**Kick-off: small autonomous underwater vehicle for pool work**

The university's underwater robotics team needs a small free-swimming vehicle for competitions and for trying out control software. The team builds two a year in its own workshop and repairs them at the poolside with hand tools.

**What it must do**
- Swim without a tether and look ahead with a camera. It holds depth, heading, pitch and roll under control. Driven sideways motion isn't needed.
- Give 18 N from each thruster, either way.
- Run for 30 minutes of cruising on one charge of the packs that we own: four-cell lithium-polymer, 14.8 V, 3.7 Ah, 43 x 135 x 28 mm, 370 g. They are charged outside the vehicle. No lead may be cut or soldered to change a pack or a motor.
- Work at 5 m in chlorinated fresh water, sealed to IP68.

**Limits**
- It travels in a crate with 650 x 600 x 280 mm inside.
- It weighs 6 kg at most, so that one person can lift it from the water. People will grab whatever stands out, so any one projecting part must carry the whole vehicle.

**Safety and trim**
- With its drives stopped it comes up by itself, but it is no more than 2 percent lighter than the water it displaces. We must be able to trim it level after a change of equipment.
- A diver stops every propeller with one pull by hand. They stay stopped if the control is put back, until the vehicle is restarted on purpose. A broken wire in that circuit must also stop them.

**Cost**
Parts and material should stay under 1,500 euros a vehicle, without our own labour. At two a year, nothing may depend on tooling that has to be paid off. Processes and suppliers are open.

# The design

**1. Loads from the pool**

At 5 m the water presses with 0.05 MPa. Each thruster gives 18 N and reverses. Lifting 6 kg by one projecting part is 60 N, over three times the thrust, so it rules the arms.

**2. Five thrusters**

Two fore-and-aft thrusters, 219 mm either side of the centreline, drive ahead and turn: 2 x 18 N x 0.219 m = 7.9 N m of yaw. Two vertical ones at the bow and one at the tail hold depth, roll and pitch. Two vertical ones abreast would leave pitch undriven. A sixth thruster adds a motor, a controller and a hull port for no motion that the brief asks for.

The tail axis lies 361 mm behind the bow pair. The crate allows 100 mm more, but the moment on the stern strip would grow from 3.3 to 5.1 N m.

**3. One round hull in an acrylic frame**

- A flat acrylic wall 90 wide and 5 thick would see 0.75 x 0.05 x 90² / 5² = 12 MPa. A 100 mm tube with a 5 mm wall sees 0.05 x 50 / 5 = 0.5 MPa.
- A second tube for the battery would add two sealed ends and a wet power lead. The pack fits low in the one hull.
- The side plates are 280 x 157 x 5, 200 apart. In 2 mm aluminium the pair would weigh 0.30 kg in water against 0.08, and need 0.2 litres more foam. Acrylic it is, with six cross members on gusseted brackets.

Sponge pads in split clamps hold the tube. A cradle screwed to the stern flange sets its place and roll.

**4. Ends that seal and stay on**

Each aluminium flange has two radial O-rings, squeezed 18%, and a face ring under the dome or end cap. A relief valve opens at 0.7 bar inside, which is 465 N on a 92 mm bore. O-rings only grip, so a 1.8 mm nylon cord in matching grooves locks each end. Eight M10 ports pass through the 5 mm end cap: five motors, stop switch, depth sensor and valve.

**5. Wet motors in printed ducts**

Complete bought thrusters would take much of the cost target. Flooded 28 mm outrunners, cooled by the water, need no shaft seal and no reducer.

- The propeller is 69 across in a 72 bore. At 45 mm pitch and 3,400 rpm its pitch speed is 2.55 m/s; 18 N needs a jet of √(18 / (1000 x 0.0035)) = 2.3 m/s.
- That jet carries 18 x 2.27 / 2 = 20.4 W. At an assumed 50% efficiency the shaft needs 41 W, or 0.115 N m. The motor gives 0.14 peak but 0.08 continuous, so full thrust is for bursts. This holds for all five axes.
- Two 684 bearings take thrust both ways: the bell bears on one, a shim and clip on the other.
- Duct, motor spider, arm and foot are one print. At the arm's window, 18 N x 92 mm on two walls of 4.5 x 26 gives 1.6 MPa. A 60 N lift at the duct's rim, 132 mm away, gives 7.8.
- Both pairs have opposite hands, so their torques cancel. The tail's doesn't.

**6. Holding the tail**

A printed yoke carries the tail duct round the end cap. Its thrust acts 185 mm behind the stern strip: 3.3 N m that reverses and would work the screws loose in their clearance holes. Two 3 mm dowels a side, 26 apart, take 64 N each, or 5.3 MPa in the 4 mm bracket.

**7. Weight against water**

Solid ASA prints (1.07) need less foam than PETG (1.27); only the long flat box, lid and tray are PETG. Rigid polystyrene foam, 0.62 litres, makes up the missing buoyancy. Twelve stainless plates slide on two rods in a flooded box below. One plate is 35 g in water; about 2 mm of travel of the stack changes pitch by a degree.

**8. A stop that latches**

A pull-off cap carries a magnet away from a potted reed switch, so no shaft enters the hull. The reed's closed loop holds the thrust MOSFET on; pulling the cap or breaking either of the loop's two wires opens it. A changeover reed could also short the open loop to ground, but only by a third wire, whose break would stop nothing.

A latch keeps the drives dead when the cap returns. A minute after a stop the vehicle shuts down, and pushing the cap home then wakes only the boards: if it armed the drives as well, putting the cap back would restart them. They arm 40 s after a start command, once for each waking, and only if the cap has stayed home since the command: a pull in those 40 s cancels it. A person sends it from a laptop to the computer's Wi-Fi at the pool's edge, since radio hardly passes through water. It carries a code that the person types and only the microcontroller stores, so that the control software can't send it by itself. Left unarmed for ten minutes, the vehicle shuts down again. An O-ring holds the cap wherever it is let go.

**9. Pack, boards and leads**

The battery tunnel is 47 x 34, which leaves room for a swollen pack. A strap holds the pack and a tape loop pulls it out at the bow. The 20 A controllers see 4.4 A peak each; 22 A in all passes a 30 A fuse. Motor leads run in the arms, except at the port bow, where they hang in a tied loop; all part at bullet connectors. The switch cable parts at an M8 plug.

**Making, at two a year**
- Laser-cut: acrylic plates, decks, strips and stays; stainless ballast plates.
- Cut with a hot wire: foam.
- Filament-printed: brackets, clamps, cradle, ducts, yoke, switch, box, lid, tray, battery holder and mounts. Dowel seats are reamed in a jig.
- Nylon powder: propellers, whose blades would otherwise need support.
- Turned: acrylic tube and dome; aluminium flanges, ring and cap, then milled or drilled and anodised.
- Etched and soldered: the control board.
- Bought: motors, controllers, computer, camera, sensors, penetrators, valve, seals and fasteners.

**Assembly**
1. Screw the motors into the ducts and fit the propellers. Bolt arms, mounts, stays and brackets to each side plate, then join the sides with the two decks.
2. Fit the lower bow clamp and the cradle.
3. Build end cap, stern flange, tray, battery and boards as one unit. Slide the tube on, add the bow end and thread both cords.
4. Lay the hull in, screw it to the cradle and close the clamps from below.
5. Hang the ballast box; fit the top strips, tail and switch.
6. Join the leads, tie on the foam, test under vacuum and trim.

**Service**
- Battery: open the valve, draw the bow cord and lever off the bow end. Part the camera, battery and thermistor plugs, undo the strap and pull the loop. After each closing, repeat the vacuum test before the dive, since a flooded pack can catch fire.
- Boards: also draw the stern cord, drop the ballast box, and slacken the clamps and the bow and stern top strips. The tube slides forward while the tray stays on the cradle.

**Check against the brief**
- Crate, 650 x 600 x 280: met; 549 long, 517 wide, 238 high.
- Mass, 6 kg at most: met by calculation, 5.3 kg; to be weighed.
- No tether, camera ahead, no tooling to pay off: met.
- Motion: five thrusters drive every axis asked for; control to be tested.
- Thrust, 18 N: to be tested; bursts only, as the estimated 0.115 N m exceeds the motor's continuous 0.08. The brief sets no such limit, so this stays open: will bursts do for the team? If not, the motors must grow.
- 30 minutes: to be tested. It allows 3.7 / 0.5 = 7.4 A on average. All five motors at rated current draw 12.5 A, which lasts 18 minutes.
- 5 m, IP68: to be tested.
- Buoyancy: estimated at 60 g light, 1.1%; to be tested.
- Trim: the plates set weight and pitch. Heel has no adjuster and needs foam moved; to be tested.
- Lifting by one part: missed at the stop cap, which has to pull off; elsewhere to be tested. The cap must be shown to let go well below the vehicle's weight, so that nobody lifts by it and drops the load; will the team except it on that footing? A duct lifted at its rim sees an estimated 12 MPa across its print layers, the weakest direction. At the tail duct's rim, 60 N x 225 mm puts 260 N on each dowel, or 22 MPa in the bracket, if the screws don't grip.
- Stop: one pull, or a break in either of the loop's two wires, opens it, and the cap put back never arms the drives; to be tested. Wires joined in a crushed switch cable would hold the loop shut with the cap off. Before each day's diving a pull must therefore be seen to stop the running drives in the water; a crush during the dive would still go unseen. Against that, a resistor must be potted in series with the reed, and the board must cut the drives when the loop's resistance falls below it; neither is in the model yet.
- No cut or soldered leads: met, if spare motors are kept with their connectors on, and if the team's packs have the XT60 and thermistor plugs drawn here, which we have to ask; every motor and the pack unplug, though a motor's shrink sleeves must be renewed.
- Poolside repair with hand tools: to be tried on pack and boards. A motor's new sleeves also need hot air; can the team provide it there?
- Cost: not costed; parts and material must be priced against the 1,500 euros before release. Wet motors, printed ducts and laser-cut sheet serve it.

Trade-offs: every battery change opens a main seal, and reaching the boards takes long. The plain steel ballast rods will rust; they and their end nuts must be changed to stainless.

design.py (build123d, millimetres) builds the pieces and their assembly, and ends with product, the parts list, where each made piece names the folder of its shop programs. Its other words: bodies: what moves as one, the first standing still; joins: how the copies of a body hold; joints: a tree, each at 0 in the pose drawn; holds_by: the pair that keeps a setting, or hand, or load; stops: copies that meet at the end of a range; cables: drawn only; order: each copy with the way it comes from, and how far; show: about six seconds of the product at work; comes_out: pulls right out; yearly: how many are made in a year; spec: the ratings, loads, sizes and flows of such a product; drives: what moves each axis; balances: it walks, flies, swims or balances. Part 1 of 3:

FILE: design.py
"""Small open-frame autonomous underwater vehicle with five ducted thrusters. The bow points to -y, port to +x."""
import math

from build123d import *


PORT, STARBOARD = 1, -1
SIDES = (STARBOARD, PORT)
M3_CLEAR, SHEET_HOLE = 3.4, 3.6  # clearance for M3: medium, and coarse in acrylic
INSERT_D, INSERT_L, INSERT_HOLE = 4, 4, 5.6  # heat-set inserts
LEAD_IN = 0.5
WASHER_D, WASHER_T = 9, 0.8  # captive under each head of the frame, on acrylic and on prints alike
KEY_HOLE_D = 8  # a straight driver reaches the ear screws through the lower strips

# Frame
SHEET, FRAME_W = 5, 200
PLATE_L, PLATE_H, PLATE_Z, PLATE_R = 280, 157, 26, 8
STRIP_L, STRIP_W, STRIP_R, PITCH = 198, 40, 8, 20
BOW_Y, MID_Y, STERN_Y = -97, 5, 120
STATIONS = (BOW_Y, MID_Y, STERN_Y)
DECK_FRONT = -139
SPARE_Y, SPARE_Z, SPARE_HOLES = -130, 48, 6
BRACKET_LEG, BRACKET_T, BRACKET_HOLE, GUSSET_T = 25, 4, 16, 3
BOLT_X = FRAME_W / 2 - BRACKET_HOLE
# Two dowels a side take the tail thruster's reversing 3.3 N m from the top stern brackets into the plates: 64 N and 5.3 MPa each
DOWEL_D, DOWEL_L, DOWEL_PITCH, DOWEL_Z, DOWEL_FIT = 3, 8, 26, 8, 0.03  # reamed so much under in the bracket, and over in the plate
WIRE_HOLE_D = 7
PLUG_HOLE_D, PLUG_HOLE = 12, (-27, 62)  # y, z of the hole that passes the switch cable's plug, and the port bow leads

# Hull
HULL_Z, TUBE_OD, TUBE_ID, TUBE_L, TUBE_FRONT, TUBE_CHAMFER = 105, 100, 90, 285, -153, 1
TUBE_REAR = TUBE_FRONT + TUBE_L
FLANGE_D, LIP_T, COVER_T, COVER_PCD, COVER_SCREWS = 95, 8, 7, 87, 6
CAP_T = 5
SEAL_BORE, SEAL_BORE_L = 92, 22  # both ends are bored true for the O-rings, with 1 a side of stock in the cast tube
MOUTH_D, MOUTH_L, MOUTH_CHAMFER, RAMP_L = 93, 6, 0.3, 2  # the O-rings pass the cord's groove unsqueezed
SPIGOT_D, SPIGOT_L, COLLAR_D, COLLAR_L = SEAL_BORE - 0.2, 20, MOUTH_D - 0.3, MOUTH_L - 0.5  # 0.2 of play in the tube
FLANGE_BORE, POCKET_D, POCKET_BOSS_R, POCKET_FILLET = 68, 83, 4, 6  # the spigot is milled hollow
SEAL_ID, SEAL_CORD, GROOVE_D, GROOVE_W, GROOVES = 87, 2.5, SEAL_BORE - 4.1, 3.3, (8, 13.5)  # 18% squeeze
# A nylon cord, pushed into the grooves of tube and flange, locks each end: 0.7 bar, at which the relief valve opens, is 465 N and 2.5 MPa on it
CORD_D, CORD_CIRCLE, CORD_GROOVE_W, CORD_Z = 1.8, MOUTH_D - 0.2, 2, 2.5
PRY_ANGLES, PRY_R, PRY_H, PRY_FLAT, PRY_CUTTER = (55, 235), 43.5, 3, 8, 32  # two slots in the shoulder take a lever, and let the cord in
FACE_SEAL_ID, FACE_CORD, FACE_GROOVE_W, FACE_GROOVE_H = 72, 2, 2.7, 1.55  # 22% squeeze
TAP_DRILL, TAP_DEPTH, TAP_HOLE = 2.5, 6, 7
DOME_R, DOME_WALL, DOME_SKIRT, DOME_RIM_D, DOME_RIM_T = 32, 3, 11, 80, 4
RING_BORE, RING_RECESS_D = 65, 80.4
TAPE_W, TAPE_T, TAPE_Y = 7, 0.2, -142
PORT_HOLE, PORT_CIRCLE_R, PORT_HEAD, PORT_THREAD = 10.2, 24, 8, 14  # M10 bulkhead penetrators
CAP_Y = TUBE_REAR + LIP_T + CAP_T
CLAMP_H, CLAMP_W, CLAMP_R, CLAMP_TOP = 52, 30, 55, 64
CLAMP_BORE = TUBE_OD + 1  # only the pads touch the tube
LINER_T, LINER_W, LINER_SEAT_R, LINER_ANGLE, LINER_SPAN = 3, 25, 52.2, 40, 30  # sponge rubber, squeezed 27%, and still 18% by a tube of 99.5
CRADLE_BORE, CRADLE_WALL, CRADLE_OPENING, CRADLE_ANGLES = FLANGE_D + 0.6, 6, 72, (190, 350)
EAR_X, EAR_T, EAR_SCREW_X, CLAMP_SCREW_X = 71, 6, 63, 26
CLAMP_SHIFT = (CLAMP_W - STRIP_W) / 2
CLAMP_YS = (BOW_Y + CLAMP_SHIFT, STERN_Y + CLAMP_SHIFT)
LOW_Z = HULL_Z - CLAMP_H
TOP_ZS = (HULL_Z + CLAMP_H, 171, HULL_Z + CLAMP_H)
SHELF_X, SHELF_FRONT, SHELF_T, SHELF_SCREW, SHELF_R = 73, -122, 4, (87, -114), 6
SHELF_Z = HULL_Z - EAR_T
STAY_X, STAY_L = 56, 32

# Thrusters
DUCT_OD, DUCT_WALL, DUCT_H = 79, 3.5, 72
SLOT_Z, SLOT_H, SLOT_R, POST_W = 9, 10, 2, 22
ARM_REACH, ARM_W, ARM_H, ARM_WALL, ARM_BLEND = 114, 40, 26, 4.5, 14
ARM_WINDOW = (40, 27, 72)  # length, width, distance from the duct's axis
FOOT_T, FOOT_H, FOOT_R, FOOT_HOLE_Z, ARM_EDGE_R = 5, 64, 12, 41, 2
HEEL_Z = FOOT_HOLE_Z - 1.5 * PITCH  # a third row of screws, down in the channel, holds the heel on the plate: 2.6 MPa across the layers at full thrust, 9 if the vehicle is hauled out by one duct
SPIDER_H, STRUT_W, HUB_D, MOTOR_Z, LEAD_Z = 8, 6, 32, 8, 11.5
DUCT_X = FRAME_W / 2 + SHEET + ARM_REACH
HEAVE_Y, HEAVE_Z = -56, 80
SURGE_Y, SURGE_Z = 113, 102
TAIL_Y, TAIL_Z = 305, 86
MOTOR_D, MOTOR_BASE, MOTOR_H, BEARING_TUBE = 28, 5, 29.5, 25  # 28 mm outrunner
MOTOR_HOLES = [(d / 2 * math.cos(math.radians(a)), d / 2 * math.sin(math.radians(a))) for a, d in ((45, 16), (135, 19), (225, 16), (315, 19))]
SHAFT_D, SHAFT_FLAT, SHAFT_TOP = 4, 3.5, 54
BEARING_OD, BEARING_W, BEARING_ZS, SHIM_T, CLIP_T = 9, 4, (1, 21), 0.5, 0.6  # 684
# Both inner rings are tight on the shaft, k5. The lower outer ring is a light press in the stator; the upper one comes on the rotor, and slides in, H7
LOWER_SEAT, UPPER_SEAT = BEARING_OD - 0.01, BEARING_OD + 0.01
PROP_D, PROP_PITCH, PROP_HUB_D, PROP_HUB_H, BLADES, BLADE_EDGE = 69, 45, 17, 18, 3, 0.9  # 1.5 of tip clearance
BLADE = ((6, 13, 2.8), (14, 18, 2.4), (22, 23, 2.0), (30, 23, 1.7), (36, 17, 1.5))  # radius, chord, thickness
YOKE_X, YOKE_LEG, YOKE_T, YOKE_KNEE, YOKE_PAD, YOKE_FALL, YOKE_DEPTH = 60, 20, 14, 160, 8, 15, 42
YOKE_REAR = TAIL_Y - ARM_REACH
HOSE_HOLE_D, HOSE_Z = 14, HULL_Z + PORT_CIRCLE_R  # a vacuum hose goes through the tail to the vent
JOINT_L, JOINT_X, JOINT_Y, JOINT_Z = 36, 76, 5, 13  # the motor leads' joint in the arm's channel
PHASE_D, BUNDLE_D, SIGNAL_D = 1.8, 4, 1.5  # a motor lead, the three side by side, and a wire of the kill loop
# The port bow leads hang in a loop, which is tied to a strut of the spider and under the floats
LEAD_TIE_X, LEAD_TIE_W, LEAD_TIE_T, LEAD_TIE_HEAD, LOOP_Y = 26, 2.5, 1, (4.5, 3.5, 4.5), -13

# Ballast box
BOX_W, BOX_FRONT, BOX_WALL, BOX_R, LID_T = 137, -144, 2.5, 4, 4
BOX_L, BOX_FLOOR = 210, 2.4  # the floor is twelve layers
BOX_H = LOW_Z - SHEET - LID_T
LID_EAR_X, LID_EAR_W, LID_SCREW = 90, 17, (83, -130)
BOX_POSTS = [(s * (BOX_W / 2 - 6), y) for y in (-108, BOX_FRONT + BOX_L - 6) for s in SIDES]
# The lid's screws are drawn to 150 N, 11 MPa under their heads. Each can shift 0.4 every way, since the two prints differ by up to 0.7 across the posts' diagonal
LID_HOLE, LID_COUNTERBORE_D, LID_COUNTERBORE_H = 3.8, 7, 2
VENT_D, VENT_X, VENT_Y = 11, 14, -130  # the bow vents go through lid and deck, under the hull
AFT_VENTS = [(s * 50, 54) for s in SIDES]
BALLAST_X, BALLAST_Z, ROD_L, ROD_OUT = 53, 23, 230, 16
# The plates stand astride two rods, between floor and lid. Their number sets the buoyancy (35 g each in water), and their place the pitch (a degree for 2 mm)
BALLAST_W, BALLAST_H, BALLAST_T, BALLAST_EAR_W, BALLAST_EAR_H, BALLAST_SLOT = 118, 10, 3, 11, BOX_H - BOX_FLOOR - 0.5, 3.6
BALLAST_PLATES, BALLAST_Y = 12, -13

# Kill switch: a diver pulls the cap, and its magnet leaves the reed switch
TOWER_W, TOWER_L, TOWER_H, TOWER_R, TOWER_FOOT_W, TOWER_FOOT_T, TOWER_SCREW_X = 47, 35, 55, 4, 76, 4, 31
TOWER_Z = TOP_ZS[1] + SHEET
WRAP_T, WRAP_HS = 0.3, (37, 19)
SKIRT_T, SKIRT_H = 1.8, 8
KNOB_D, KNOB_T, DIMPLE_D, DIMPLE_H = 65, 7, 22, 0.6
WELL_D, STEM_D, STEM_L, MAGNET = 20.6, 20, 42, (15, 5)
STEM_FLOOR, STEM_BORE, EPOXY = 1.6, MAGNET[0] + 0.4, 0.2  # the magnet lies on the stem's own floor, potted, under a plug: it leaves with the cap whatever the glue does
# The O-ring sits in the well's mouth and is squeezed 12%. It grips the stem over 36 of pull, so the cap stays wherever it is let go
WELL_RING, WELL_GROOVE_D, WELL_RING_Z = (19.5, 2.5), STEM_D + 4.4, TOWER_H - 5
REED_D, REED_L, REED_X, REED_Z = 5, 17, -12, 8  # its middle lies 9 off the magnet's axis: 14 mT with the cap home, under 1 mT from 27 of pull

# Floats and ties. The foam is rigid extruded polystyrene, XPS 300, which loses under 1% of its volume at 5 m
FLOAT_X, FLOAT_T, FLOAT_FRONT, FLOAT_L, FLOAT_H, FLOAT_R = 49, 13, -131, 59, 40, 3
ARM_FLOAT_X, ARM_FLOAT_L, ARM_FLOAT_T = 151, 60, 15
TAIL_FLOAT_L, TAIL_FLOAT_H, TAIL_FLOAT_T, TAIL_FLOAT_BEVEL, TAIL_FLOATS, TAIL_TIES = 75, 40, 20, 16, 3, (212, 246)  # three slabs each side of the tail arm
TAIL_FLOAT_Y = YOKE_REAR + 1
TIE_W, TIE_T, TIE_HEAD = 4.6, 1.2, (7.5, 7, 5.5)
HEAVE_TIES, SURGE_TIES = (133, 166), (140, 158)
TAILS = {"Starboard float tie": (52, 112), "Port float tie": (55, 78), "Starboard inner tie": (54, 5), "Starboard outer tie": (58, 24),
         "Port inner tie": (66, 106), "Port outer tie": (65, 77)}  # length and angle of the free end
SPLICE_AT, SPLICE_D, SPLICE_L, SLEEVE_L = (-125, -90, 14), 14, 42, 24
SWITCH_PLUG_D, SWITCH_PLUG_L, SWITCH_PLUG_COLLAR = 10, 64, 10  # M8 plug and socket in the switch cable, tied down on the stern deck by its rear collar
SWITCH_PLUG_X, PLUG_TIE_Y = -52, STERN_Y + PITCH / 2
SWITCH_PLUG_AT = (SWITCH_PLUG_X, PLUG_TIE_Y - SWITCH_PLUG_COLLAR / 2, LOW_Z + SWITCH_PLUG_D / 2)

# Inside the hull; heights are from the hull's axis
TRAY_W, TRAY_T, TRAY_Z, BOSS_H = 87, 3, -1, 5
RAIL_X, RAIL_T, RAIL_H, RAIL_FRONT, RAIL_KNEE = 37.5, 2.5, 16, -95, 20  # with the tube off, the rails carry the tray and its load from the flange
TRAY_REAR, TRAY_TOP = TUBE_REAR - SPIGOT_L, TRAY_Z + TRAY_T
TRAY_HOLE_R, TRAY_HOLE_ANGLES, LUG_T = 38.5, (30, 150), 8
TONGUE_X, TONGUE_W, TONGUE_L, TONGUE_PLAY = 26, 12, 23, 0.8  # the tongue finds its slot before the spigot enters the tube, and passes the camera's board by 3
BOARD_W, BOARD_L, BOARD_T, BOARD_Y, BOARD_Z = 72, 100, 1.6, -40, TRAY_TOP + BOSS_H
PILOT_D, SMALL_PILOT_D = 2.3, 1.8
# The board's front edge slides under two claws. Its two screws lie in the open between the top strips, where a straight driver reaches them
BOARD_HOLES, BOARD_POSTS = [(s * 32, 9) for s in SIDES], [(s * 32, 46) for s in SIDES]
CLAW_X, CLAW_W, CLAW_T, CLAW_LIP, CLAW_PLAY = 33, 6, 3, 2, 0.15
# The tunnel is 47 x 34: it takes a pack that is 2 over size and has swollen by a tenth. The pack stands out of its mouth, and the strap presses it onto a pad at the far end
BATTERY, BATTERY_FRONT, BATTERY_OUT, TUNNEL_W, TUNNEL_H = (43, 135, 28), -108, 4, 47, 34
PAD, PAD_SQUEEZED = (36, 6, 20), 4
HOLDER_WALL, HOLDER_W, HOLDER_R, HOLDER_SCREW_X, HOLDER_SCREW_YS = 2, 70, 44, 30.5, (-80, -12)
HOLDER_FRONT, HOLDER_REAR = BATTERY_FRONT + BATTERY_OUT, BATTERY_FRONT + BATTERY[1] + PAD_SQUEEZED + HOLDER_WALL
HOLDER_FLOOR = TRAY_Z - TUNNEL_H
HOLDER_BOTTOM = HOLDER_FLOOR - HOLDER_WALL
STRAP_X, STRAP_W, STRAP_T = 8, 16, 1.5
THERMISTOR_PLUG, THERMISTOR_AT = (24, 8, 7), (11, -123, -12)  # in the lead, ahead of the battery, with slack to be drawn out of the tube's mouth
LOOP_W, LOOP_T, LOOP_OUT, LOOP_STUCK, LOOP_Z = 8, 0.2, 18, 60, 3  # a finger pulls the battery out by a loop of tape
ESC, ESC_Y, ESC_XS, ESC_TIE_Y, RACK_W, RACK_H = (6, 32, 17), 76, (-22, 22, -11, 11, 0), 80, 56, 12
COMPUTER_Y, COMPUTER_Z, COMPUTER, COMPUTER_HOLES = 39, BOARD_Z + 4, (30, 65), (23, 58)
USB_X, USB_Z, USB_SHELL, USB_PLUG = -10, BOARD_T + 1.3, (6.9, 4, 1.8), (18, 10, 7)  # micro-B; 17 is free in front of the socket, for 14 of plug and travel
USB_GRIP = 0.05  # the socket's springs press on the shell
BULLET_D, BULLET_L, BULLET_PITCH = 3.6, 16, 4  # a sleeved 2 mm bullet connector passes the port (10.2) and its nut (8.4)
IMU_AT, IMU, IMU_HOLES, IMU_PLUG_X, IMU_Z = (28, -110), (20, 24), (15, 19), 7, TRAY_TOP + 2  # low, and its plug outboard: the microcontroller's USB lead passes over it
CAMERA, CAMERA_HOLES, CAMERA_DISC_D, CAMERA_DISC_T, CAMERA_POST = 32, 28, 87, 3, 18
CAMERA_WINDOW, CAMERA_PLUG_Z = (18, 56), 8  # two fingers reach the camera's plug
CAMERA_DISC_Y = TUBE_FRONT + SPIGOT_L + CAMERA_DISC_T
TRAY_FRONT = CAMERA_DISC_Y + 2
XT60_AT, XT60, XT60_PITCH = (-16, -40), (15.5, 28, 8.2), 7.2
XT30_Y, XT30, XT30_PITCH = 42, (5.2, 10.2, 17), 5
PH_H = 8
PH2_AT = [(6 + x * 0.7, 27) for x in ESC_XS] + [(3, -28)]  # five controllers, battery thermistor
PH4_AT = [(3, -36), (3, -44)]  # inertial unit, computer
GH_AT, GH_PITCH, GH_T, GH_H = [(31.5, 38), (31.5, 17.7)], 1.25, 4.2, 7.3  # kill switch, depth sensor: JST GH plugs, 6.5 and 7.5 across corners, pass the port's nut

UP = (Align.CENTER, Align.CENTER, Align.MIN)
DOWN = (Align.CENTER, Align.CENTER, Align.MAX)


def polar(r, degrees):
    return r * math.cos(math.radians(degrees)), r * math.sin(math.radians(degrees))


def square(x, y, across=PITCH, along=PITCH):
    """Four holes round a centre."""
    return [(x + i * across / 2, y + k * along / 2) for i in (-1, 1) for k in (-1, 1)]


def pair(x, y):
    """Two holes a side, one pitch apart."""
    return square(0, y, 2 * x)


def aboard(x, y):
    """A point of the control board, in the hull."""
    return x, y + BOARD_Y


HEEL_HOLES = [(s * PITCH / 2, HEEL_Z) for s in SIDES]
FOOT_HOLES = square(0, FOOT_HOLE_Z) + HEEL_HOLES
SURGE_HOLES = [(SURGE_Y - up, SURGE_Z + across) for across, up in FOOT_HOLES]
HEAVE_HOLES = [(HEAVE_Y + across, HEAVE_Z + up) for across, up in FOOT_HOLES]
DOWEL_HOLES = [(s * DOWEL_PITCH / 2, DOWEL_Z) for s in SIDES]
PLATE_DOWEL_HOLES = [(STERN_Y + along, TOP_ZS[2] - down) for along, down in DOWEL_HOLES]
BOW_VENTS = [(s * VENT_X, VENT_Y) for s in SIDES]
SPARE_DECK_HOLES = [(s * (LID_SCREW[0] - k * PITCH), LID_SCREW[1]) for s in SIDES for k in (1, 2)]
HOLDER_HOLES = [(s * HOLDER_SCREW_X, y) for s in SIDES for y in HOLDER_SCREW_YS]
COMPUTER_SCREWS, IMU_SCREWS = square(0, COMPUTER_Y, *COMPUTER_HOLES[::-1]), square(*IMU_AT, *IMU_HOLES)[::3]
COVER_HOLES = [polar(COVER_PCD / 2, 90 + 360 * k / COVER_SCREWS) for k in range(COVER_SCREWS)]
CRADLE_HOLES = [polar(COVER_PCD / 2, a) for a in CRADLE_ANGLES]
TRAY_HOLES = [polar(TRAY_HOLE_R, a) for a in TRAY_HOLE_ANGLES]
VENT, PORT_SURGE, PORT_BOW, DEPTH, SWITCH, STARBOARD_BOW, STARBOARD_SURGE = [polar(PORT_CIRCLE_R, 90 - 360 * k / 7) for k in range(7)]
PORTS = [STARBOARD_BOW, PORT_BOW, STARBOARD_SURGE, PORT_SURGE, (0, 0), SWITCH, DEPTH, VENT]


# ---------------------------------------------------------------- frame

def make_side_plate():
    """Drawn flat: x runs aft, y up from the floor."""
    bracket_holes = [(y + k * PITCH / 2, z) for y, top in zip(STATIONS, TOP_ZS) for k in (-1, 1) for z in (LOW_Z + BRACKET_HOLE, top - BRACKET_HOLE)]
    with BuildPart() as plate:
        with BuildSketch():
            with Locations((0, PLATE_Z + PLATE_H / 2)):
                RectangleRounded(PLATE_L, PLATE_H, PLATE_R)
            with Locations(*bracket_holes, *HEAVE_HOLES, *SURGE_HOLES):
                Circle(SHEET_HOLE / 2, mode=Mode.SUBTRACT)
            with Locations(*[(SPARE_Y, SPARE_Z + k * PITCH) for k in range(SPARE_HOLES)]):
                Circle(SHEET_HOLE / 2, mode=Mode.SUBTRACT)
            with Locations((HEAVE_Y, HEAVE_Z + LEAD_Z), (SURGE_Y - LEAD_Z, SURGE_Z)):
                Circle(WIRE_HOLE_D / 2, mode=Mode.SUBTRACT)
            with Locations(PLUG_HOLE):
                Circle(PLUG_HOLE_D / 2, mode=Mode.SUBTRACT)
            with Locations(*PLATE_DOWEL_HOLES):
                Circle((DOWEL_D + DOWEL_FIT) / 2, mode=Mode.SUBTRACT)
        extrude(amount=SHEET)
    return plate.part


def strip(holes, front=-STRIP_W / 2, openings=()):
    """A cross member with the holes of its two brackets; openings are (diameter, centres)."""
    with BuildPart() as member:
        with BuildSketch():
            with Locations((0, (front + STRIP_W / 2) / 2)):
                RectangleRounded(STRIP_L, STRIP_W / 2 - front, STRIP_R)
            for d, centres in ((SHEET_HOLE, pair(BOLT_X, 0) + holes), *openings):
                with Locations(*centres):
                    Circle(d / 2, mode=Mode.SUBTRACT)
        extrude(amount=SHEET)
    return member.part


CLAMP_HOLES = [(s * CLAMP_SCREW_X, CLAMP_SHIFT) for s in SIDES]
KEY_HOLES = [(s * EAR_SCREW_X, CLAMP_SHIFT) for s in SIDES]


def make_clamp_strip():
    return strip(CLAMP_HOLES + pair(YOKE_X, 0))


def make_middle_strip():
    return strip(pair(TOWER_SCREW_X, 0))


def make_bow_deck():
    front_row = [(x, y - BOW_Y) for x, y in [(s * LID_SCREW[0], LID_SCREW[1]) for s in SIDES] + SPARE_DECK_HOLES]
    return strip(CLAMP_HOLES + front_row, DECK_FRONT - BOW_Y, [(KEY_HOLE_D, KEY_HOLES), (VENT_D, [(x, y - BOW_Y) for x, y in BOW_VENTS])])


def make_stern_deck():
    tie_holes = [(SWITCH_PLUG_X + s * (SWITCH_PLUG_D / 2 + LEAD_TIE_T), PLUG_TIE_Y - STERN_Y) for s in SIDES]
    return strip(CLAMP_HOLES + tie_holes, openings=[(KEY_HOLE_D, KEY_HOLES)])


def make_corner_bracket():
    with BuildPart() as bracket:
        with BuildSketch(Plane.XZ) as gusset:
            Polygon((0, 0), (BRACKET_LEG, 0), (BRACKET_LEG, BRACKET_T + 1), (BRACKET_T + 1, BRACKET_LEG), (0, BRACKET_LEG), align=None)
            fillet([v for v in gusset.vertices() if v.X > 0 and v.Y > 0], 2)
        extrude(amount=STRIP_W / 2, both=True)
        with Locations((BRACKET_T, 0, BRACKET_T)):
            Box(BRACKET_LEG, STRIP_W - 2 * GUSSET_T, BRACKET_LEG, align=(Align.MIN, Align.CENTER, Align.MIN), mode=Mode.SUBTRACT)
        for leg, holes in ((Plane.XY, [(BRACKET_HOLE, k * PITCH / 2) for k in (-1, 1)]), (Plane.YZ, [(k * PITCH / 2, BRACKET_HOLE) for k in (-1, 1)])):
            with BuildSketch(leg):
                with Locations(*holes):
                    Circle(M3_CLEAR / 2)
            extrude(amount=BRACKET_T, mode=Mode.SUBTRACT)
    return bracket.part


def make_stern_bracket():
    """The corner bracket of the top stern strip, with the seats of its two dowels."""
    with BuildPart() as bracket:
        add(make_corner_bracket())
        with BuildSketch(Plane.YZ):
            with Locations(*DOWEL_HOLES):
                Circle((DOWEL_D - DOWEL_FIT) / 2)
        extrude(amount=BRACKET_T, mode=Mode.SUBTRACT)
    return bracket.part


def clamp_section(bore):
    """The ring of a clamp half with its flat, seen along the hull."""
    flank = math.degrees(math.atan2(CLAMP_H, CLAMP_TOP / 2) - math.acos(CLAMP_R / math.hypot(CLAMP_H, CLAMP_TOP / 2)))
    x, z = polar(CLAMP_R, flank)
    with BuildSketch() as section:
        Circle(CLAMP_R)
        Polygon((-x, z), (x, z), (CLAMP_TOP / 2, CLAMP_H), (-CLAMP_TOP / 2, CLAMP_H), align=None)
        Rectangle(2 * CLAMP_R, CLAMP_H, align=(Align.CENTER, Align.MIN), mode=Mode.INTERSECT)
        Circle(bore / 2, mode=Mode.SUBTRACT)
    return section.sketch


def make_hull_clamp():
    """Half a split clamp about the y axis; its flat goes against a strip. The halves close ear on ear, and their pads take up the tube's tolerance."""
    with BuildPart() as clamp:
        with BuildSketch(Plane.XZ):
            add(clamp_section(CLAMP_BORE))
            Rectangle(2 * EAR_X, EAR_T, align=(Align.CENTER, Align.MIN))
            Circle(CLAMP_BORE / 2, mode=Mode.SUBTRACT)
        extrude(amount=CLAMP_W / 2, both=True)
        chamfer([e for e in clamp.edges().filter_by(Axis.Y).group_by(Axis.Z)[0] if abs(e.center().X) < CLAMP_R], LEAD_IN)
        with BuildSketch(Plane.XZ):  # seats of the pads
            Polygon((0, 0), *[polar(2 * CLAMP_R, LINER_ANGLE + k * (LINER_SPAN / 2 + 1)) for k in (-1, 1)], align=None)
            mirror(about=Plane.YZ)
            Circle(LINER_SEAT_R, mode=Mode.INTERSECT)
        extrude(amount=CLAMP_W / 2, both=True, mode=Mode.SUBTRACT)
        with Locations(*[(s * EAR_SCREW_X, 0, EAR_T) for s in SIDES]):  # in the upper halves an insert bears on the step, and the screw comes from below
            CounterBoreHole(M3_CLEAR / 2, INSERT_D / 2, INSERT_L, EAR_T)
        with Locations(*[(s * CLAMP_SCREW_X, 0, CLAMP_H) for s in SIDES]):
            Cylinder(INSERT_D / 2, INSERT_HOLE, align=DOWN, mode=Mode.SUBTRACT)
    return clamp.part


def make_stern_cradle():
    """The lower stern clamp half, run on aft (-y) under flange and end cap. Its end wall is screwed to them, and sets the hull's place and roll."""
    rear, seat, wall = CLAMP_W / 2, TUBE_REAR + 1 - CLAMP_YS[1], CAP_Y - CLAMP_YS[1]
    with BuildPart() as cradle:
        add(make_hull_clamp())
        for bore, start, end in ((CLAMP_BORE, rear, seat), (CRADLE_BORE, seat, wall), (CRADLE_OPENING, wall, wall + CRADLE_WALL)):
            with BuildSketch(Plane.XZ.offset(start)):
                add(clamp_section(bore))
            extrude(amount=end - start)
        with BuildSketch():  # under the ears, so that they print without support
            Polygon((CLAMP_R - 1, -rear), (CLAMP_R - 1, CLAMP_R - 1 - EAR_X - rear), (EAR_X, -rear), align=None)
            mirror(about=Plane.YZ)
        extrude(amount=EAR_T)
        with BuildSketch(Plane.XZ.offset(wall)):
            with Locations(*[(x, -z) for x, z in CRADLE_HOLES]):
                Circle(M3_CLEAR / 2)
            with Locations(*[(x, -z) for x, z in COVER_HOLES if z < 0]):
                Circle(3.5)
        extrude(amount=CRADLE_WALL, mode=Mode.SUBTRACT)
    return cradle.part


def make_clamp_pad():
    """About the y axis, as it lies in its seat before the tube squeezes it."""
    with BuildPart() as pad:
        with BuildSketch(Plane.XZ):
            Polygon((0, 0), *[polar(2 * CLAMP_R, 90 + k * LINER_SPAN / 2) for k in (-1, 1)], align=None)
            Circle(LINER_SEAT_R, mode=Mode.INTERSECT)
            Circle(LINER_SEAT_R - LINER_T, mode=Mode.SUBTRACT)
        extrude(amount=LINER_W / 2, both=True)
    return pad.part


def inner_mount(side):
    """Backs the upper four of the bow arm's six screws and braces the side plate against the hull clamp."""
    wall, rear = FRAME_W / 2, HEAVE_Y + ARM_W / 2
    with BuildPart() as mount:
        with BuildSketch() as shelf:
            Polygon((SHELF_X, SHELF_FRONT), (wall, SHELF_FRONT), (wall, rear), (SHELF_X, rear), align=None)
            fillet(shelf.vertices().group_by(Axis.Y)[0], SHELF_R)
            with Locations(SHELF_SCREW):
                Circle(M3_CLEAR / 2, mode=Mode.SUBTRACT)
        extrude(amount=SHELF_T)
        with BuildSketch(Plane.YZ.offset(wall)) as leg:
            with Locations((HEAVE_Y, 0)):
                Rectangle(ARM_W, HEAVE_Z + FOOT_HOLE_Z + PITCH - SHELF_Z, align=(Align.CENTER, Align.MIN))
            fillet(leg.vertices().group_by(Axis.Y)[-1], SHELF_R)
            with Locations(*square(HEAVE_Y, HEAVE_Z + FOOT_HOLE_Z - SHELF_Z)):
                Circle(M3_CLEAR / 2, mode=Mode.SUBTRACT)
        extrude(amount=-SHELF_T)
        if side == STARBOARD:
            mirror(about=Plane.YZ, mode=Mode.REPLACE)
    return mount.part


def make_port_mount():
    return inner_mount(PORT)


def make_starboard_mount():
    return inner_mount(STARBOARD)


def make_stay():
    length = STRIP_L / 2 - STAY_X
    with BuildPart() as stay:
        with BuildSketch():
            with Locations((STAY_X + length / 2, SHELF_FRONT + STAY_L / 2)):
                RectangleRounded(length, STAY_L, SHELF_R)
            with Locations(SHELF_SCREW, (EAR_SCREW_X, CLAMP_YS[0])):
                Circle(SHEET_HOLE / 2, mode=Mode.SUBTRACT)
        extrude(amount=SHEET)
    return stay.part


def make_stern_yoke():
    """Hangs under the stern strip and carries the tail duct round the end cap; z = 0 is its top."""
    inner, outer, pad = YOKE_X - YOKE_LEG / 2, YOKE_X + YOKE_LEG / 2, ARM_W / 2 + ARM_WALL
    front, rear, face, drop = STERN_Y - STRIP_W / 2, STERN_Y + STRIP_W / 2, YOKE_REAR - YOKE_PAD, TOP_ZS[2] - TAIL_Z
    with BuildPart() as yoke:
        with BuildSketch():
            Polygon((0, YOKE_REAR), (0, face), (ARM_W / 2 - ARM_WALL, face), (inner, YOKE_KNEE - YOKE_LEG / 2), (inner, front), (outer, front), (outer, YOKE_KNEE), (pad, YOKE_REAR), align=None)
            mirror(about=Plane.YZ)
            with Locations(*pair(YOKE_X, STERN_Y)):
                Circle(M3_CLEAR / 2, mode=Mode.SUBTRACT)
        extrude(amount=-drop)
        with BuildSketch(Plane.YZ):
            Polygon((front, 0), (front, -YOKE_T), (rear, -YOKE_T), (YOKE_REAR, -YOKE_DEPTH), (YOKE_REAR, -YOKE_FALL), (rear, 0), align=None)
        extrude(amount=outer, both=True, mode=Mode.INTERSECT)
        with BuildSketch(Plane.XZ.offset(-YOKE_REAR)) as plate:
            with Locations((0, -drop)):
                Rectangle(2 * pad, drop - YOKE_FALL, align=(Align.CENTER, Align.MIN))
            fillet(plate.vertices().group_by(Axis.Y)[0], SHELF_R)
        extrude(amount=YOKE_PAD)
        with BuildSketch(Plane.XZ.offset(-YOKE_REAR)):
            with Locations(*[(x, z - drop) for x, z in FOOT_HOLES]):
                Circle(M3_CLEAR / 2)
            with Locations((0, LEAD_Z - drop)):
                Circle(WIRE_HOLE_D / 2)
            with Locations((0, HOSE_Z - TOP_ZS[2])):
                Circle(HOSE_HOLE_D / 2)
        extrude(amount=YOKE_PAD, mode=Mode.SUBTRACT)
    return yoke.part


# ---------------------------------------------------------------- hull

def make_hull_tube():
    outside, mouth, seal, groove = TUBE_OD / 2, MOUTH_D / 2, SEAL_BORE / 2, (CORD_CIRCLE + CORD_GROOVE_W) / 2
    end = [(TUBE_ID / 2, SEAL_BORE_L), (seal, SEAL_BORE_L), (seal, MOUTH_L + RAMP_L), (mouth, MOUTH_L),
           (mouth, CORD_Z + CORD_GROOVE_W), (groove, CORD_Z + CORD_GROOVE_W), (groove, CORD_Z), (mouth, CORD_Z),
           (mouth, MOUTH_CHAMFER), (mouth + MOUTH_CHAMFER, 0), (outside - TUBE_CHAMFER, 0), (outside, TUBE_CHAMFER)]
    with BuildPart() as tube:
        with BuildSketch(Plane.XZ):
            Polygon(*end, *[(r, TUBE_L - z) for r, z in end[::-1]], align=None)
        revolve(axis=Axis.Z)
    return tube.part


def flange_pocket():
    """The hollow of the spigot, which leaves a boss round each of its two tapped holes."""
    with BuildSketch() as pocket:
        Circle(POCKET_D / 2)
        with Locations(*TRAY_HOLES):
            Circle(POCKET_BOSS_R, mode=Mode.SUBTRACT)
        fillet([v for v in pocket.vertices() if v.Y > POCKET_BOSS_R], POCKET_FILLET)
    return pocket.sketch


def make_hull_flange():
    """z = 0 is the shoulder that meets the tube; the spigot points to -z. The cradle's two holes serve at the stern only."""
    with BuildPart() as flange:
        Cylinder(FLANGE_D / 2, LIP_T, align=UP)
        Cylinder(COLLAR_D / 2, COLLAR_L, align=DOWN)
        Cylinder(SPIGOT_D / 2, SPIGOT_L, align=DOWN)
        Cylinder(FLANGE_BORE / 2, 2 * SPIGOT_L, mode=Mode.SUBTRACT)
        ends = flange.edges().filter_by(GeomType.CIRCLE).group_by(Axis.Z)
        chamfer([ends[0].sort_by(SortBy.RADIUS)[-1], *ends[-1]], LEAD_IN)
        for z, root, width in (*[(z, GROOVE_D, GROOVE_W) for z in GROOVES], (CORD_Z, CORD_CIRCLE - CORD_GROOVE_W, CORD_GROOVE_W)):
            with BuildSketch(Plane.XY.offset(-z)):
                Circle(FLANGE_D / 2)
                Circle(root / 2, mode=Mode.SUBTRACT)
            extrude(amount=-width, mode=Mode.SUBTRACT)
        with BuildSketch(Plane.XY.offset(LIP_T)):
            Circle((FACE_SEAL_ID + FACE_CORD + FACE_GROOVE_W) / 2)
            Circle((FACE_SEAL_ID + FACE_CORD - FACE_GROOVE_W) / 2, mode=Mode.SUBTRACT)
        extrude(amount=-FACE_GROOVE_H, mode=Mode.SUBTRACT)
        extrude(flange_pocket(), amount=SPIGOT_L, dir=(0, 0, -1), mode=Mode.SUBTRACT)
        with BuildSketch(Plane.XY.offset(PRY_H)):
            with PolarLocations(PRY_R + PRY_CUTTER / 2, len(PRY_ANGLES), start_angle=PRY_ANGLES[0]):
                SlotCenterToCenter(PRY_FLAT, PRY_CUTTER, rotation=90)
        extrude(amount=-PRY_H - CORD_Z - CORD_GROOVE_W, mode=Mode.SUBTRACT)
        for holes, z, way in ((COVER_HOLES + CRADLE_HOLES, LIP_T, DOWN), (TRAY_HOLES, -SPIGOT_L, UP)):
            with Locations(*[(x, y, z) for x, y in holes]):
                Cylinder(3 / 2, TAP_DEPTH, align=way, mode=Mode.SUBTRACT)
                Cylinder(TAP_DRILL / 2, TAP_HOLE, align=way, mode=Mode.SUBTRACT)
    return flange.part


def make_locking_cord():
    """In the flange's frame, with its slot on +x: once round the groove, then up through the slot, where its end is left to pull."""
    r, z = CORD_CIRCLE / 2, -CORD_Z - CORD_GROOVE_W / 2
    with BuildPart() as cord:
        with BuildLine() as way:
            groove = CenterArc((0, 0, z), r, 20, 328)
            Spline(groove @ 1, (*polar(r - 1.2, -2), z + 1.5), (*polar(r - 1.2, 6), PRY_H / 2 - 0.5), (*polar(r + 2, 15), PRY_H / 2), (*polar(r + 6, 25), PRY_H / 2), tangents=(groove % 1, (0, 1, 0)))
        with BuildSketch(Plane(groove @ 0, z_dir=groove % 0)):
            Circle(CORD_D / 2)
        sweep(path=way.wire())
    return cord.part


def make_dome():
    with BuildPart() as dome:
        for radius, mode in ((DOME_R, Mode.ADD), (DOME_R - DOME_WALL, Mode.SUBTRACT)):
            with BuildSketch(Plane.XZ):
                with BuildLine():
                    Polyline((0, DOME_SKIRT + radius), (0, 0), (radius, 0), (radius, DOME_SKIRT))
                    CenterArc((0, DOME_SKIRT), radius, 0, 90)
                make_face()
                if mode == Mode.ADD:
                    Rectangle(DOME_RIM_D / 2, DOME_RIM_T, align=Align.MIN)
            revolve(axis=Axis.Z, mode=mode)
    return dome.part


def make_dome_ring():
    with BuildPart() as ring:
        Cylinder(FLANGE_D / 2, COVER_T, align=UP)
        Cylinder(RING_BORE / 2, COVER_T, align=UP, mode=Mode.SUBTRACT)
        Cylinder(RING_RECESS_D / 2, DOME_RIM_T, align=UP, mode=Mode.SUBTRACT)
        ends = ring.edges().filter_by(GeomType.CIRCLE).group_by(Axis.Z)
        chamfer(ends[0] + ends[-1], LEAD_IN)
        with Locations(*COVER_HOLES):
            Hole(M3_CLEAR / 2)
    return ring.part


def make_end_cap():
    with BuildPart() as cap:
        Cylinder(FLANGE_D / 2, CAP_T, align=UP)
        chamfer(cap.edges().filter_by(GeomType.CIRCLE), LEAD_IN)
        with Locations(*COVER_HOLES, *CRADLE_HOLES):
            Hole(M3_CLEAR / 2)
        with Locations(*PORTS):
            Hole(PORT_HOLE / 2)
    return cap.part


# ---------------------------------------------------------------- thrusters

def duct_slots():
    """Four windows with round corners, between the posts and the arm."""
    with BuildPart() as slots:
        with BuildSketch(Plane.XY.offset(SLOT_Z)):
            Rectangle(DUCT_OD + 2 * SLOT_R, DUCT_OD + 2 * SLOT_R)
            Rectangle(POST_W, 2 * DUCT_OD, mode=Mode.SUBTRACT)
            Rectangle(2 * DUCT_OD, POST_W, mode=Mode.SUBTRACT)
            Rectangle(2 * DUCT_OD, ARM_W, align=(Align.MIN, Align.CENTER), mode=Mode.SUBTRACT)
        extrude(amount=SLOT_H)
        fillet(slots.edges().filter_by(Axis.Z, reverse=True), SLOT_R)
    return slots.part


def make_duct():
    """Duct, motor spider, channel arm and foot in one print; the arm runs along +x."""
    bore, root = DUCT_OD / 2 - DUCT_WALL, ARM_REACH - FOOT_T
    with BuildPart() as duct:
        with BuildSketch(Plane.XZ) as side:
            Polygon((0, 0), (ARM_REACH, 0), (ARM_REACH, FOOT_H), (root, FOOT_H), (root, ARM_H), (0, ARM_H), align=None)
            fillet([v for v in side.vertices() if (v.X, v.Y) == (root, ARM_H)], ARM_BLEND)
        extrude(amount=ARM_W / 2, both=True)
        fillet(duct.edges().filter_by(Axis.X).group_by(Axis.Z)[-1], FOOT_R)
        fillet(duct.edges().filter_by(Axis.X).filter_by_position(Axis.Z, ARM_H - 1, ARM_H + 1), ARM_EDGE_R)  # runs on round the blend and the foot
        with Locations((0, 0, ARM_WALL)):
            Box(root, ARM_W - 2 * ARM_WALL, FOOT_H, align=(Align.MIN, Align.CENTER, Align.MIN), mode=Mode.SUBTRACT)
        with BuildSketch():
            with Locations((ARM_WINDOW[2], 0)):
                RectangleRounded(*ARM_WINDOW[:2], 3)
        extrude(amount=ARM_WALL, mode=Mode.SUBTRACT)
        Cylinder(DUCT_OD / 2, DUCT_H, align=UP)
        Cylinder(bore, DUCT_H, align=UP, mode=Mode.SUBTRACT)
        fillet(duct.edges().filter_by(GeomType.CIRCLE).group_by(Axis.Z)[-1], 1)
        add(duct_slots(), mode=Mode.SUBTRACT)
        with BuildSketch():
            Rectangle(2 * bore + DUCT_WALL, STRUT_W)
            Rectangle(STRUT_W, 2 * bore + DUCT_WALL)
        extrude(amount=SPIDER_H)
        Cylinder(HUB_D / 2, MOTOR_Z + 1, align=UP)
        with Locations((0, 0, MOTOR_Z)):  # pilot for the motor's base, 0.4 of play
            Cone(MOTOR_D / 2 + 0.2, MOTOR_D / 2 + 0.2 + LEAD_IN, 1, align=UP, mode=Mode.SUBTRACT)
        Cylinder(BEARING_OD / 2, MOTOR_Z, align=UP, mode=Mode.SUBTRACT)
        with Locations(*MOTOR_HOLES):
            Cylinder(M3_CLEAR / 2, MOTOR_Z, align=UP, mode=Mode.SUBTRACT)
        with BuildSketch(Plane.YZ.offset(ARM_REACH)):
            with Locations(*FOOT_HOLES):
                Circle(M3_CLEAR / 2)
        extrude(amount=-FOOT_T, mode=Mode.SUBTRACT)
        with BuildSketch(Plane.YZ.offset(ARM_REACH)):  # the motor leads' way
            with Locations((0, LEAD_Z)):
                Circle(WIRE_HOLE_D / 2)
        extrude(amount=bore - 1 - ARM_REACH, mode=Mode.SUBTRACT)
    return duct.part


def make_tail_duct():
    """The same print, with the vacuum hose's way through its foot."""
    with BuildPart() as duct:
        add(make_duct())
        with BuildSketch(Plane.YZ.offset(ARM_REACH)):
            with Locations((0, HOSE_Z - TAIL_Z)):
                Circle(HOSE_HOLE_D / 2)
        extrude(amount=-FOOT_T, mode=Mode.SUBTRACT)
    return duct.part


def propeller(hand):
    """Three blades of constant pitch on a hub with a D-shaped bore; hand is 1 for right, -1 for left."""
    with BuildPart() as blade:
        for radius, chord, thickness in BLADE:
            with BuildSketch(Plane.YZ.offset(radius)):
                with BuildLine(Location((0, PROP_HUB_H / 2 - 1), hand * math.degrees(math.atan2(PROP_PITCH, 2 * math.pi * radius)))):
                    for k in (1, -1):
                        ThreePointArc((k * chord / 2, k * BLADE_EDGE / 2), (0, k * thickness / 2), (-k * chord / 2, k * BLADE_EDGE / 2))
                        Line((-k * chord / 2, k * BLADE_EDGE / 2), (-k * chord / 2, -k * BLADE_EDGE / 2))
                make_face()
        loft()
        Cylinder(PROP_D / 2, PROP_HUB_H, align=UP, mode=Mode.INTERSECT)
    with BuildPart() as prop:
        Cylinder(PROP_HUB_D / 2, PROP_HUB_H, align=UP)
        fillet(prop.edges().filter_by(GeomType.CIRCLE).sort_by(Axis.Z)[-1], 3)
        with PolarLocations(0, BLADES, start_angle=60):
            add(blade.part)
        with BuildSketch():  # 0.2 of play on the shaft
            Circle(SHAFT_D / 2 + 0.1)
            with Locations((SHAFT_FLAT - SHAFT_D / 2 + 0.1, 0)):
                Rectangle(SHAFT_D, SHAFT_D, align=(Align.MIN, Align.CENTER), mode=Mode.SUBTRACT)
        extrude(amount=PROP_HUB_H, mode=Mode.SUBTRACT)
        Cone(SHAFT_D / 2 + 0.1 + LEAD_IN, SHAFT_D / 2 - LEAD_IN, 2 * LEAD_IN + 0.1, align=UP, mode=Mode.SUBTRACT)
    return prop.part


def make_right_propeller():
    return propeller(1)


def make_left_propeller():
    return propeller(-1)


def make_motor_stator():
    """Base, bearing tube and nine epoxy-coated wound teeth; z = 0 is the mounting face."""
    with BuildPart() as stator:
        Cylinder(MOTOR_D / 2, MOTOR_BASE, align=UP)
        Cylinder(6, BEARING_TUBE, align=UP)
        with BuildSketch(Plane.XY.offset(9)):
            Circle(11)
            Circle(10, mode=Mode.SUBTRACT)
            with PolarLocations(10.5, 9, start_angle=20):
                Rectangle(3, 1.6, mode=Mode.SUBTRACT)
        extrude(amount=14)
        with PolarLocations(7.9, 9):
            with Locations((0, 0, 7.5)):
                Box(4.6, 3.8, 17, align=UP)
        Cylinder(3.8, BEARING_TUBE, align=UP, mode=Mode.SUBTRACT)
        Cylinder(LOWER_SEAT / 2, BEARING_ZS[0] + BEARING_W, align=UP, mode=Mode.SUBTRACT)
        with Locations((0, 0, BEARING_ZS[1])):
            Cylinder(UPPER_SEAT / 2, BEARING_W, align=UP, mode=Mode.SUBTRACT)
        with Locations(*MOTOR_HOLES):
            Cylinder(3 / 2, MOTOR_BASE, align=UP, mode=Mode.SUBTRACT)
    return stator.part


def make_motor_rotor():
    """Bell with twelve magnets, and the shaft with its flat, M4 end and clip groove."""
    skirt, crown = MOTOR_BASE + 1, MOTOR_H - 2.5
    with BuildPart() as rotor:
        with Locations((0, 0, skirt)):
            Cylinder(MOTOR_D / 2, MOTOR_H - skirt, align=UP)
            chamfer(rotor.edges().filter_by(GeomType.CIRCLE).sort_by(Axis.Z)[-1], 1.5)
            Cylinder(12.8, crown - skirt, align=UP, mode=Mode.SUBTRACT)
        with BuildSketch(Plane.XY.offset(9)):
            with PolarLocations(12.15, 12):
                Rectangle(1.5, 4.6)
        extrude(amount=14)
        with BuildSketch(Plane.XY.offset(crown)):
            with PolarLocations(10.4, 6):
                Circle(1.5)
        extrude(amount=MOTOR_H, mode=Mode.SUBTRACT)
        with Locations((0, 0, BEARING_TUBE)):
            Cylinder(2.7, crown - BEARING_TUBE, align=UP)
        with Locations((0, 0, -1.5)):
            Cylinder(SHAFT_D / 2, SHAFT_TOP + 1.5, align=UP)
        with Locations((SHAFT_FLAT - SHAFT_D / 2, 0, MOTOR_H)):
            Box(SHAFT_D, SHAFT_D, SHAFT_TOP, align=(Align.MIN, Align.CENTER, Align.MIN), mode=Mode.SUBTRACT)
        with BuildSketch(Plane.XY.offset(BEARING_ZS[0] - SHIM_T)):
            Circle(SHAFT_D)
            Circle(3.2 / 2, mode=Mode.SUBTRACT)
        extrude(amount=-CLIP_T - 0.05, mode=Mode.SUBTRACT)
    return rotor.part

# ---------------------------------------------------------------- ballast box

def make_ballast_box():
    middle = BOX_FRONT + BOX_L / 2
    with BuildPart() as box:
        with BuildSketch():
            with Locations((0, middle)):
                RectangleRounded(BOX_W, BOX_L, BOX_R)
        extrude(amount=BOX_H)
        chamfer(box.edges().group_by(Axis.Z)[0], 1)
        with BuildSketch(Plane.XY.offset(BOX_FLOOR)):
            with Locations((0, middle)):
                RectangleRounded(BOX_W - 2 * BOX_WALL, BOX_L - 2 * BOX_WALL, BOX_R - BOX_WALL)
            with Locations(*BOX_POSTS):
                RectangleRounded(10, 10, 2, mode=Mode.SUBTRACT)
        extrude(amount=BOX_H, mode=Mode.SUBTRACT)
        with Locations(*[(x, y, BOX_H) for x, y in BOX_POSTS]):
            Cylinder(INSERT_D / 2, INSERT_HOLE, align=DOWN, mode=Mode.SUBTRACT)
        with Locations(*square(0, middle, BOX_W / 2, BOX_L / 2)):  # it floods and drains through its floor
            Cylinder(4, BOX_FLOOR, align=UP, mode=Mode.SUBTRACT)
        with BuildSketch(Plane.XZ.offset(-BOX_FRONT)):
            with Locations(*[(s * BALLAST_X, BALLAST_Z) for s in SIDES]):
                Circle(M3_CLEAR / 2)
        extrude(amount=-BOX_L, mode=Mode.SUBTRACT)
    return box.part


def make_box_lid():
    with BuildPart() as lid:
        with BuildSketch():
            with Locations((0, BOX_FRONT + BOX_L / 2)):
                RectangleRounded(BOX_W, BOX_L, BOX_R)
        extrude(amount=LID_T)
        fillet(lid.edges().group_by(Axis.Z)[-1], 2)
        with BuildSketch():
            with Locations((0, LID_SCREW[1])):
                RectangleRounded(2 * LID_EAR_X, LID_EAR_W, 3)
            with Locations((0, MID_Y)):
                RectangleRounded(2 * LID_EAR_X, PITCH + LID_EAR_W, 3)
        extrude(amount=LID_T)
        with Locations(*[(s * LID_SCREW[0], LID_SCREW[1]) for s in SIDES], *pair(BOLT_X, MID_Y), *SPARE_DECK_HOLES):
            Hole(M3_CLEAR / 2)
        with Locations(*[(s * CLAMP_SCREW_X, CLAMP_YS[0]) for s in SIDES]):  # room for screw heads
            Hole(WASHER_D / 2 + 1)
        with Locations(*BOW_VENTS, *AFT_VENTS):  # the air leaves at whichever end is up: at 10 degrees of pitch 0.5 cm3 stays, and at 10 of heel 2
            Hole(VENT_D / 2)
        with Locations(*[(x, y, LID_T) for x, y in BOX_POSTS]):
            CounterBoreHole(LID_HOLE / 2, LID_COUNTERBORE_D / 2, LID_COUNTERBORE_H)
    return lid.part


def make_ballast_plate():
    """Drawn flat: y runs up from the box's floor. Its two slots drop over the rods."""
    rod = BALLAST_Z - BOX_FLOOR
    with BuildPart() as plate:
        with BuildSketch() as outline:
            Rectangle(BALLAST_W, BALLAST_EAR_H, align=(Align.CENTER, Align.MIN))
            with Locations((0, BALLAST_H)):
                Rectangle(BALLAST_W - 2 * BALLAST_EAR_W, BALLAST_EAR_H, align=(Align.CENTER, Align.MIN), mode=Mode.SUBTRACT)
            fillet(outline.vertices(), 2)
            with Locations(*[(s * BALLAST_X, 0) for s in SIDES]):
                SlotCenterToCenter(2 * rod, BALLAST_SLOT, rotation=90, mode=Mode.SUBTRACT)
        extrude(amount=BALLAST_T)
    return plate.part


# ---------------------------------------------------------------- kill switch

def make_switch_tower():
    floor, groove = TOWER_H - STEM_L - 1, WELL_GROOVE_D / 2
    with BuildPart() as tower:
        with BuildSketch():
            RectangleRounded(TOWER_FOOT_W, STRIP_W, 3)
            with Locations(*pair(TOWER_SCREW_X, 0)):
                Circle(M3_CLEAR / 2, mode=Mode.SUBTRACT)
        extrude(amount=TOWER_FOOT_T)
        for k, height in enumerate((TOWER_H, *WRAP_HS)):
            with BuildSketch():
                RectangleRounded(TOWER_W + 2 * k * WRAP_T, TOWER_L + 2 * k * WRAP_T, TOWER_R + k * WRAP_T)
            extrude(amount=height)
        for z, out in ((TOWER_FOOT_T, SKIRT_T), (TOWER_FOOT_T + SKIRT_H, WRAP_T)):
            with BuildSketch(Plane.XY.offset(z)):
                RectangleRounded(TOWER_W + 2 * out, TOWER_L + 2 * out, TOWER_R + out)
        loft()
        with Locations((0, 0, floor)):  # the well for the cap's stem
            Cylinder(WELL_D / 2, TOWER_H, align=UP, mode=Mode.SUBTRACT)
        chamfer(tower.faces().sort_by(Axis.Z)[-1].inner_wires()[0].edges(), 1)
        with BuildSketch(Plane.XZ):  # the O-ring's groove, roofed at 45 degrees
            Polygon((groove - 2, WELL_RING_Z - 1.6), (groove, WELL_RING_Z - 1.6), (groove, WELL_RING_Z + 1.2), (groove - 2, WELL_RING_Z + 3.2), align=None)
        revolve(axis=Axis.Z, mode=Mode.SUBTRACT)
        with BuildSketch(Plane.XZ.offset(STRIP_W / 2)):  # the reed switch's pocket, 0.5 of play for its potting
            with Locations((REED_X, REED_Z)):
                Circle(REED_D / 2 + 0.25)
        extrude(amount=-(STRIP_W - TOWER_L) / 2 - REED_L, mode=Mode.SUBTRACT)
        with BuildSketch(Plane.XZ):  # drain of the well, to the stern
            with Locations((0, floor + 2)):
                Circle(1.5)
        extrude(amount=-STRIP_W / 2, mode=Mode.SUBTRACT)
    return tower.part


def make_switch_cap():
    """z = 0 lies on the tower."""
    with BuildPart() as cap:
        Cylinder(KNOB_D / 2, KNOB_T, align=UP)
        chamfer(cap.edges().filter_by(GeomType.CIRCLE).sort_by(Axis.Z)[-1], 2)
        fillet(cap.edges().filter_by(GeomType.CIRCLE).sort_by(Axis.Z)[0], 2.5)
        Cylinder(STEM_D / 2, STEM_L, align=DOWN)
        chamfer(cap.edges().filter_by(GeomType.CIRCLE).sort_by(Axis.Z)[0], 1)
        with Locations((0, 0, KNOB_T)):
            Cylinder(DIMPLE_D / 2, DIMPLE_H, align=DOWN, mode=Mode.SUBTRACT)
        with Locations((0, 0, KNOB_T - DIMPLE_H)):  # the magnet's bore
            CounterSinkHole(STEM_BORE / 2, DIMPLE_D / 2, KNOB_T - DIMPLE_H + STEM_L - STEM_FLOOR, counter_sink_angle=90)
    return cap.part


def make_cap_plug():
    """Cemented into the cap, down onto the magnet's epoxy. Its top is the floor of the dimple; z = 0 lies on the tower."""
    head, shank, top, foot = DIMPLE_D / 2 - 0.5, STEM_BORE / 2 - 0.1, KNOB_T - DIMPLE_H, STEM_FLOOR + MAGNET[1] + EPOXY - STEM_L
    with BuildPart() as bung:
        with BuildSketch(Plane.XZ):
            Polygon((0, top), (head, top), (head, top - 0.5), (shank, top - 0.5 - head + shank), (shank, foot + LEAD_IN), (shank - LEAD_IN, foot), (0, foot), align=None)
        revolve(axis=Axis.Z)
    return bung.part


# ---------------------------------------------------------------- floats

def bow_float(notched):
    """Drawn flat: x runs aft, y up to the strip."""
    with BuildPart() as foam:
        with BuildSketch():
            RectangleRounded(FLOAT_L, FLOAT_H, FLOAT_R, align=(Align.MIN, Align.MAX))
            if notched:  # clears the hull clamp
                with Locations((CLAMP_YS[0] - FLOAT_FRONT, -FLOAT_H)):
                    RectangleRounded(CLAMP_W + 1, 30, 1, mode=Mode.SUBTRACT)
        extrude(amount=FLOAT_T)
    return foam.part


def make_inner_bow_float():
    return bow_float(True)


def make_outer_bow_float():
    return bow_float(False)


def arm_float(width):
    with BuildPart() as foam:
        with BuildSketch():
            RectangleRounded(ARM_FLOAT_L, width, 2)
        extrude(amount=ARM_FLOAT_T)
    return foam.part


def make_arm_float():
    return arm_float(ARM_W)


def make_surge_float():
    return arm_float(ARM_H)


def make_tail_float():
    """Drawn flat: x runs aft, y up from the arm's underside. Its two notches let the ties bear on the arm."""
    with BuildPart() as foam:
        with BuildSketch() as outline:
            Rectangle(TAIL_FLOAT_L, TAIL_FLOAT_H, align=Align.MIN)
            chamfer(outline.vertices().group_by(Axis.X)[-1].sort_by(Axis.Y)[-1], TAIL_FLOAT_BEVEL)
            fillet(outline.vertices(), 2)
            with Locations(*[(y - TAIL_FLOAT_Y, ARM_H) for y in TAIL_TIES]):
                RectangleRounded(TIE_W + 2, TAIL_FLOAT_H, 1, align=(Align.CENTER, Align.MIN), mode=Mode.SUBTRACT)
        extrude(amount=TAIL_FLOAT_T)
    return foam.part


# ---------------------------------------------------------------- inside the hull

def make_tray():
    """z = 0 is the hull's axis. The boards stand on it; its tongue clocks the camera, and beside its nose the battery's leads come up."""
    side, notch, nose = TRAY_W / 2, STRAP_X - STRAP_W / 2 - 4, TONGUE_X + TONGUE_W / 2
    edge = BOARD_Y - BOARD_L / 2 - CLAW_PLAY
    with BuildPart() as tray:
        with BuildSketch(Plane.XY.offset(TRAY_Z)) as plan:
            Polygon((-side, BATTERY_FRONT), (notch, BATTERY_FRONT), (notch, TRAY_FRONT), (nose + 8, TRAY_FRONT), (side, TRAY_FRONT + 6), (side, TRAY_REAR), (-side, TRAY_REAR), align=None)
            with Locations((TONGUE_X, TRAY_FRONT)):
                Rectangle(TONGUE_W, TONGUE_L, align=(Align.CENTER, Align.MAX))
            chamfer(plan.vertices().group_by(Axis.Y)[0], 3)
            with Locations((0, TRAY_REAR)):  # for the motor leads
                RectangleRounded(54, 32, 3, mode=Mode.SUBTRACT)
            for start, length in ((HOLDER_FRONT - 2 * BATTERY_OUT, 2 * BATTERY_OUT), (HOLDER_REAR, 2.5)):
                with Locations((STRAP_X, start)):
                    Rectangle(STRAP_W + 2, length, align=(Align.CENTER, Align.MIN), mode=Mode.SUBTRACT)
            with Locations(*[(s * (RACK_W / 2 + 1.25), ESC_TIE_Y) for s in SIDES]):
                Rectangle(2.5, TIE_W + 2, mode=Mode.SUBTRACT)
            with Locations((33, 66)):  # for the switch and depth sensor cables
                RectangleRounded(8, 14, 2, mode=Mode.SUBTRACT)
            with Locations((-13, BOARD_Y)):  # lets air round the battery
                RectangleRounded(18, BOARD_L, 4, mode=Mode.SUBTRACT)
            with Locations(*HOLDER_HOLES):
                Circle(M3_CLEAR / 2, mode=Mode.SUBTRACT)
        extrude(amount=TRAY_T)
        with Locations((0, ESC_Y, TRAY_TOP)):  # the controllers' rack, 0.6 of play
            Box(RACK_W, ESC[1] - 8, RACK_H, align=UP)
            Box(RACK_W, ESC[1] + 4, RACK_H / 3, align=UP)
            with Locations(*[(x, 0) for x in ESC_XS]):
                Box(ESC[0] + 0.6, ESC[1] + 0.6, RACK_H, align=UP, mode=Mode.SUBTRACT)
        for holes, top, boss, pilot in (([aboard(*p) for p in BOARD_HOLES], BOARD_Z, 7, PILOT_D), (COMPUTER_SCREWS, COMPUTER_Z, 5.5, SMALL_PILOT_D), (IMU_SCREWS, IMU_Z, 5.5, SMALL_PILOT_D)):
            with Locations(*[(x, y, top) for x, y in holes]):
                Cylinder(boss / 2, top - TRAY_TOP, align=DOWN)
                Cylinder(pilot / 2, top - TRAY_Z, align=DOWN, mode=Mode.SUBTRACT)
        with Locations(*[(*aboard(*p), BOARD_Z) for p in BOARD_POSTS]):
            Cylinder(3, BOSS_H, align=DOWN)
        with BuildSketch(*[Plane.YZ.offset(s * CLAW_X) for s in SIDES]):
            Polygon((edge - CLAW_T, TRAY_TOP), (edge + CLAW_LIP, TRAY_TOP), (edge + CLAW_LIP, BOARD_Z), (edge, BOARD_Z), (edge, BOARD_Z + BOARD_T),
                    (edge + CLAW_LIP, BOARD_Z + BOARD_T + CLAW_LIP), (edge + CLAW_LIP, BOARD_Z + BOARD_T + CLAW_T), (edge - CLAW_T, BOARD_Z + BOARD_T + CLAW_T), align=None)
        extrude(amount=CLAW_W / 2, both=True)
        with BuildSketch(Plane.YZ.offset(RAIL_X), Plane.YZ.offset(-RAIL_X - RAIL_T)):
            Polygon((RAIL_FRONT, TRAY_Z), (TRAY_REAR, TRAY_Z), (TRAY_REAR, TRAY_TOP + RAIL_H), (RAIL_KNEE, TRAY_TOP + RAIL_H), (RAIL_FRONT, TRAY_TOP + 2), align=None)
        extrude(amount=RAIL_T)
        with BuildSketch(Plane.XZ.offset(-TRAY_REAR)):
            with Locations(*TRAY_HOLES):
                Circle(5)
                Rectangle(10, TRAY_HOLES[0][1] - TRAY_TOP, align=(Align.CENTER, Align.MAX))
                Circle(M3_CLEAR / 2, mode=Mode.SUBTRACT)
        extrude(amount=LUG_T)
    return tray.part
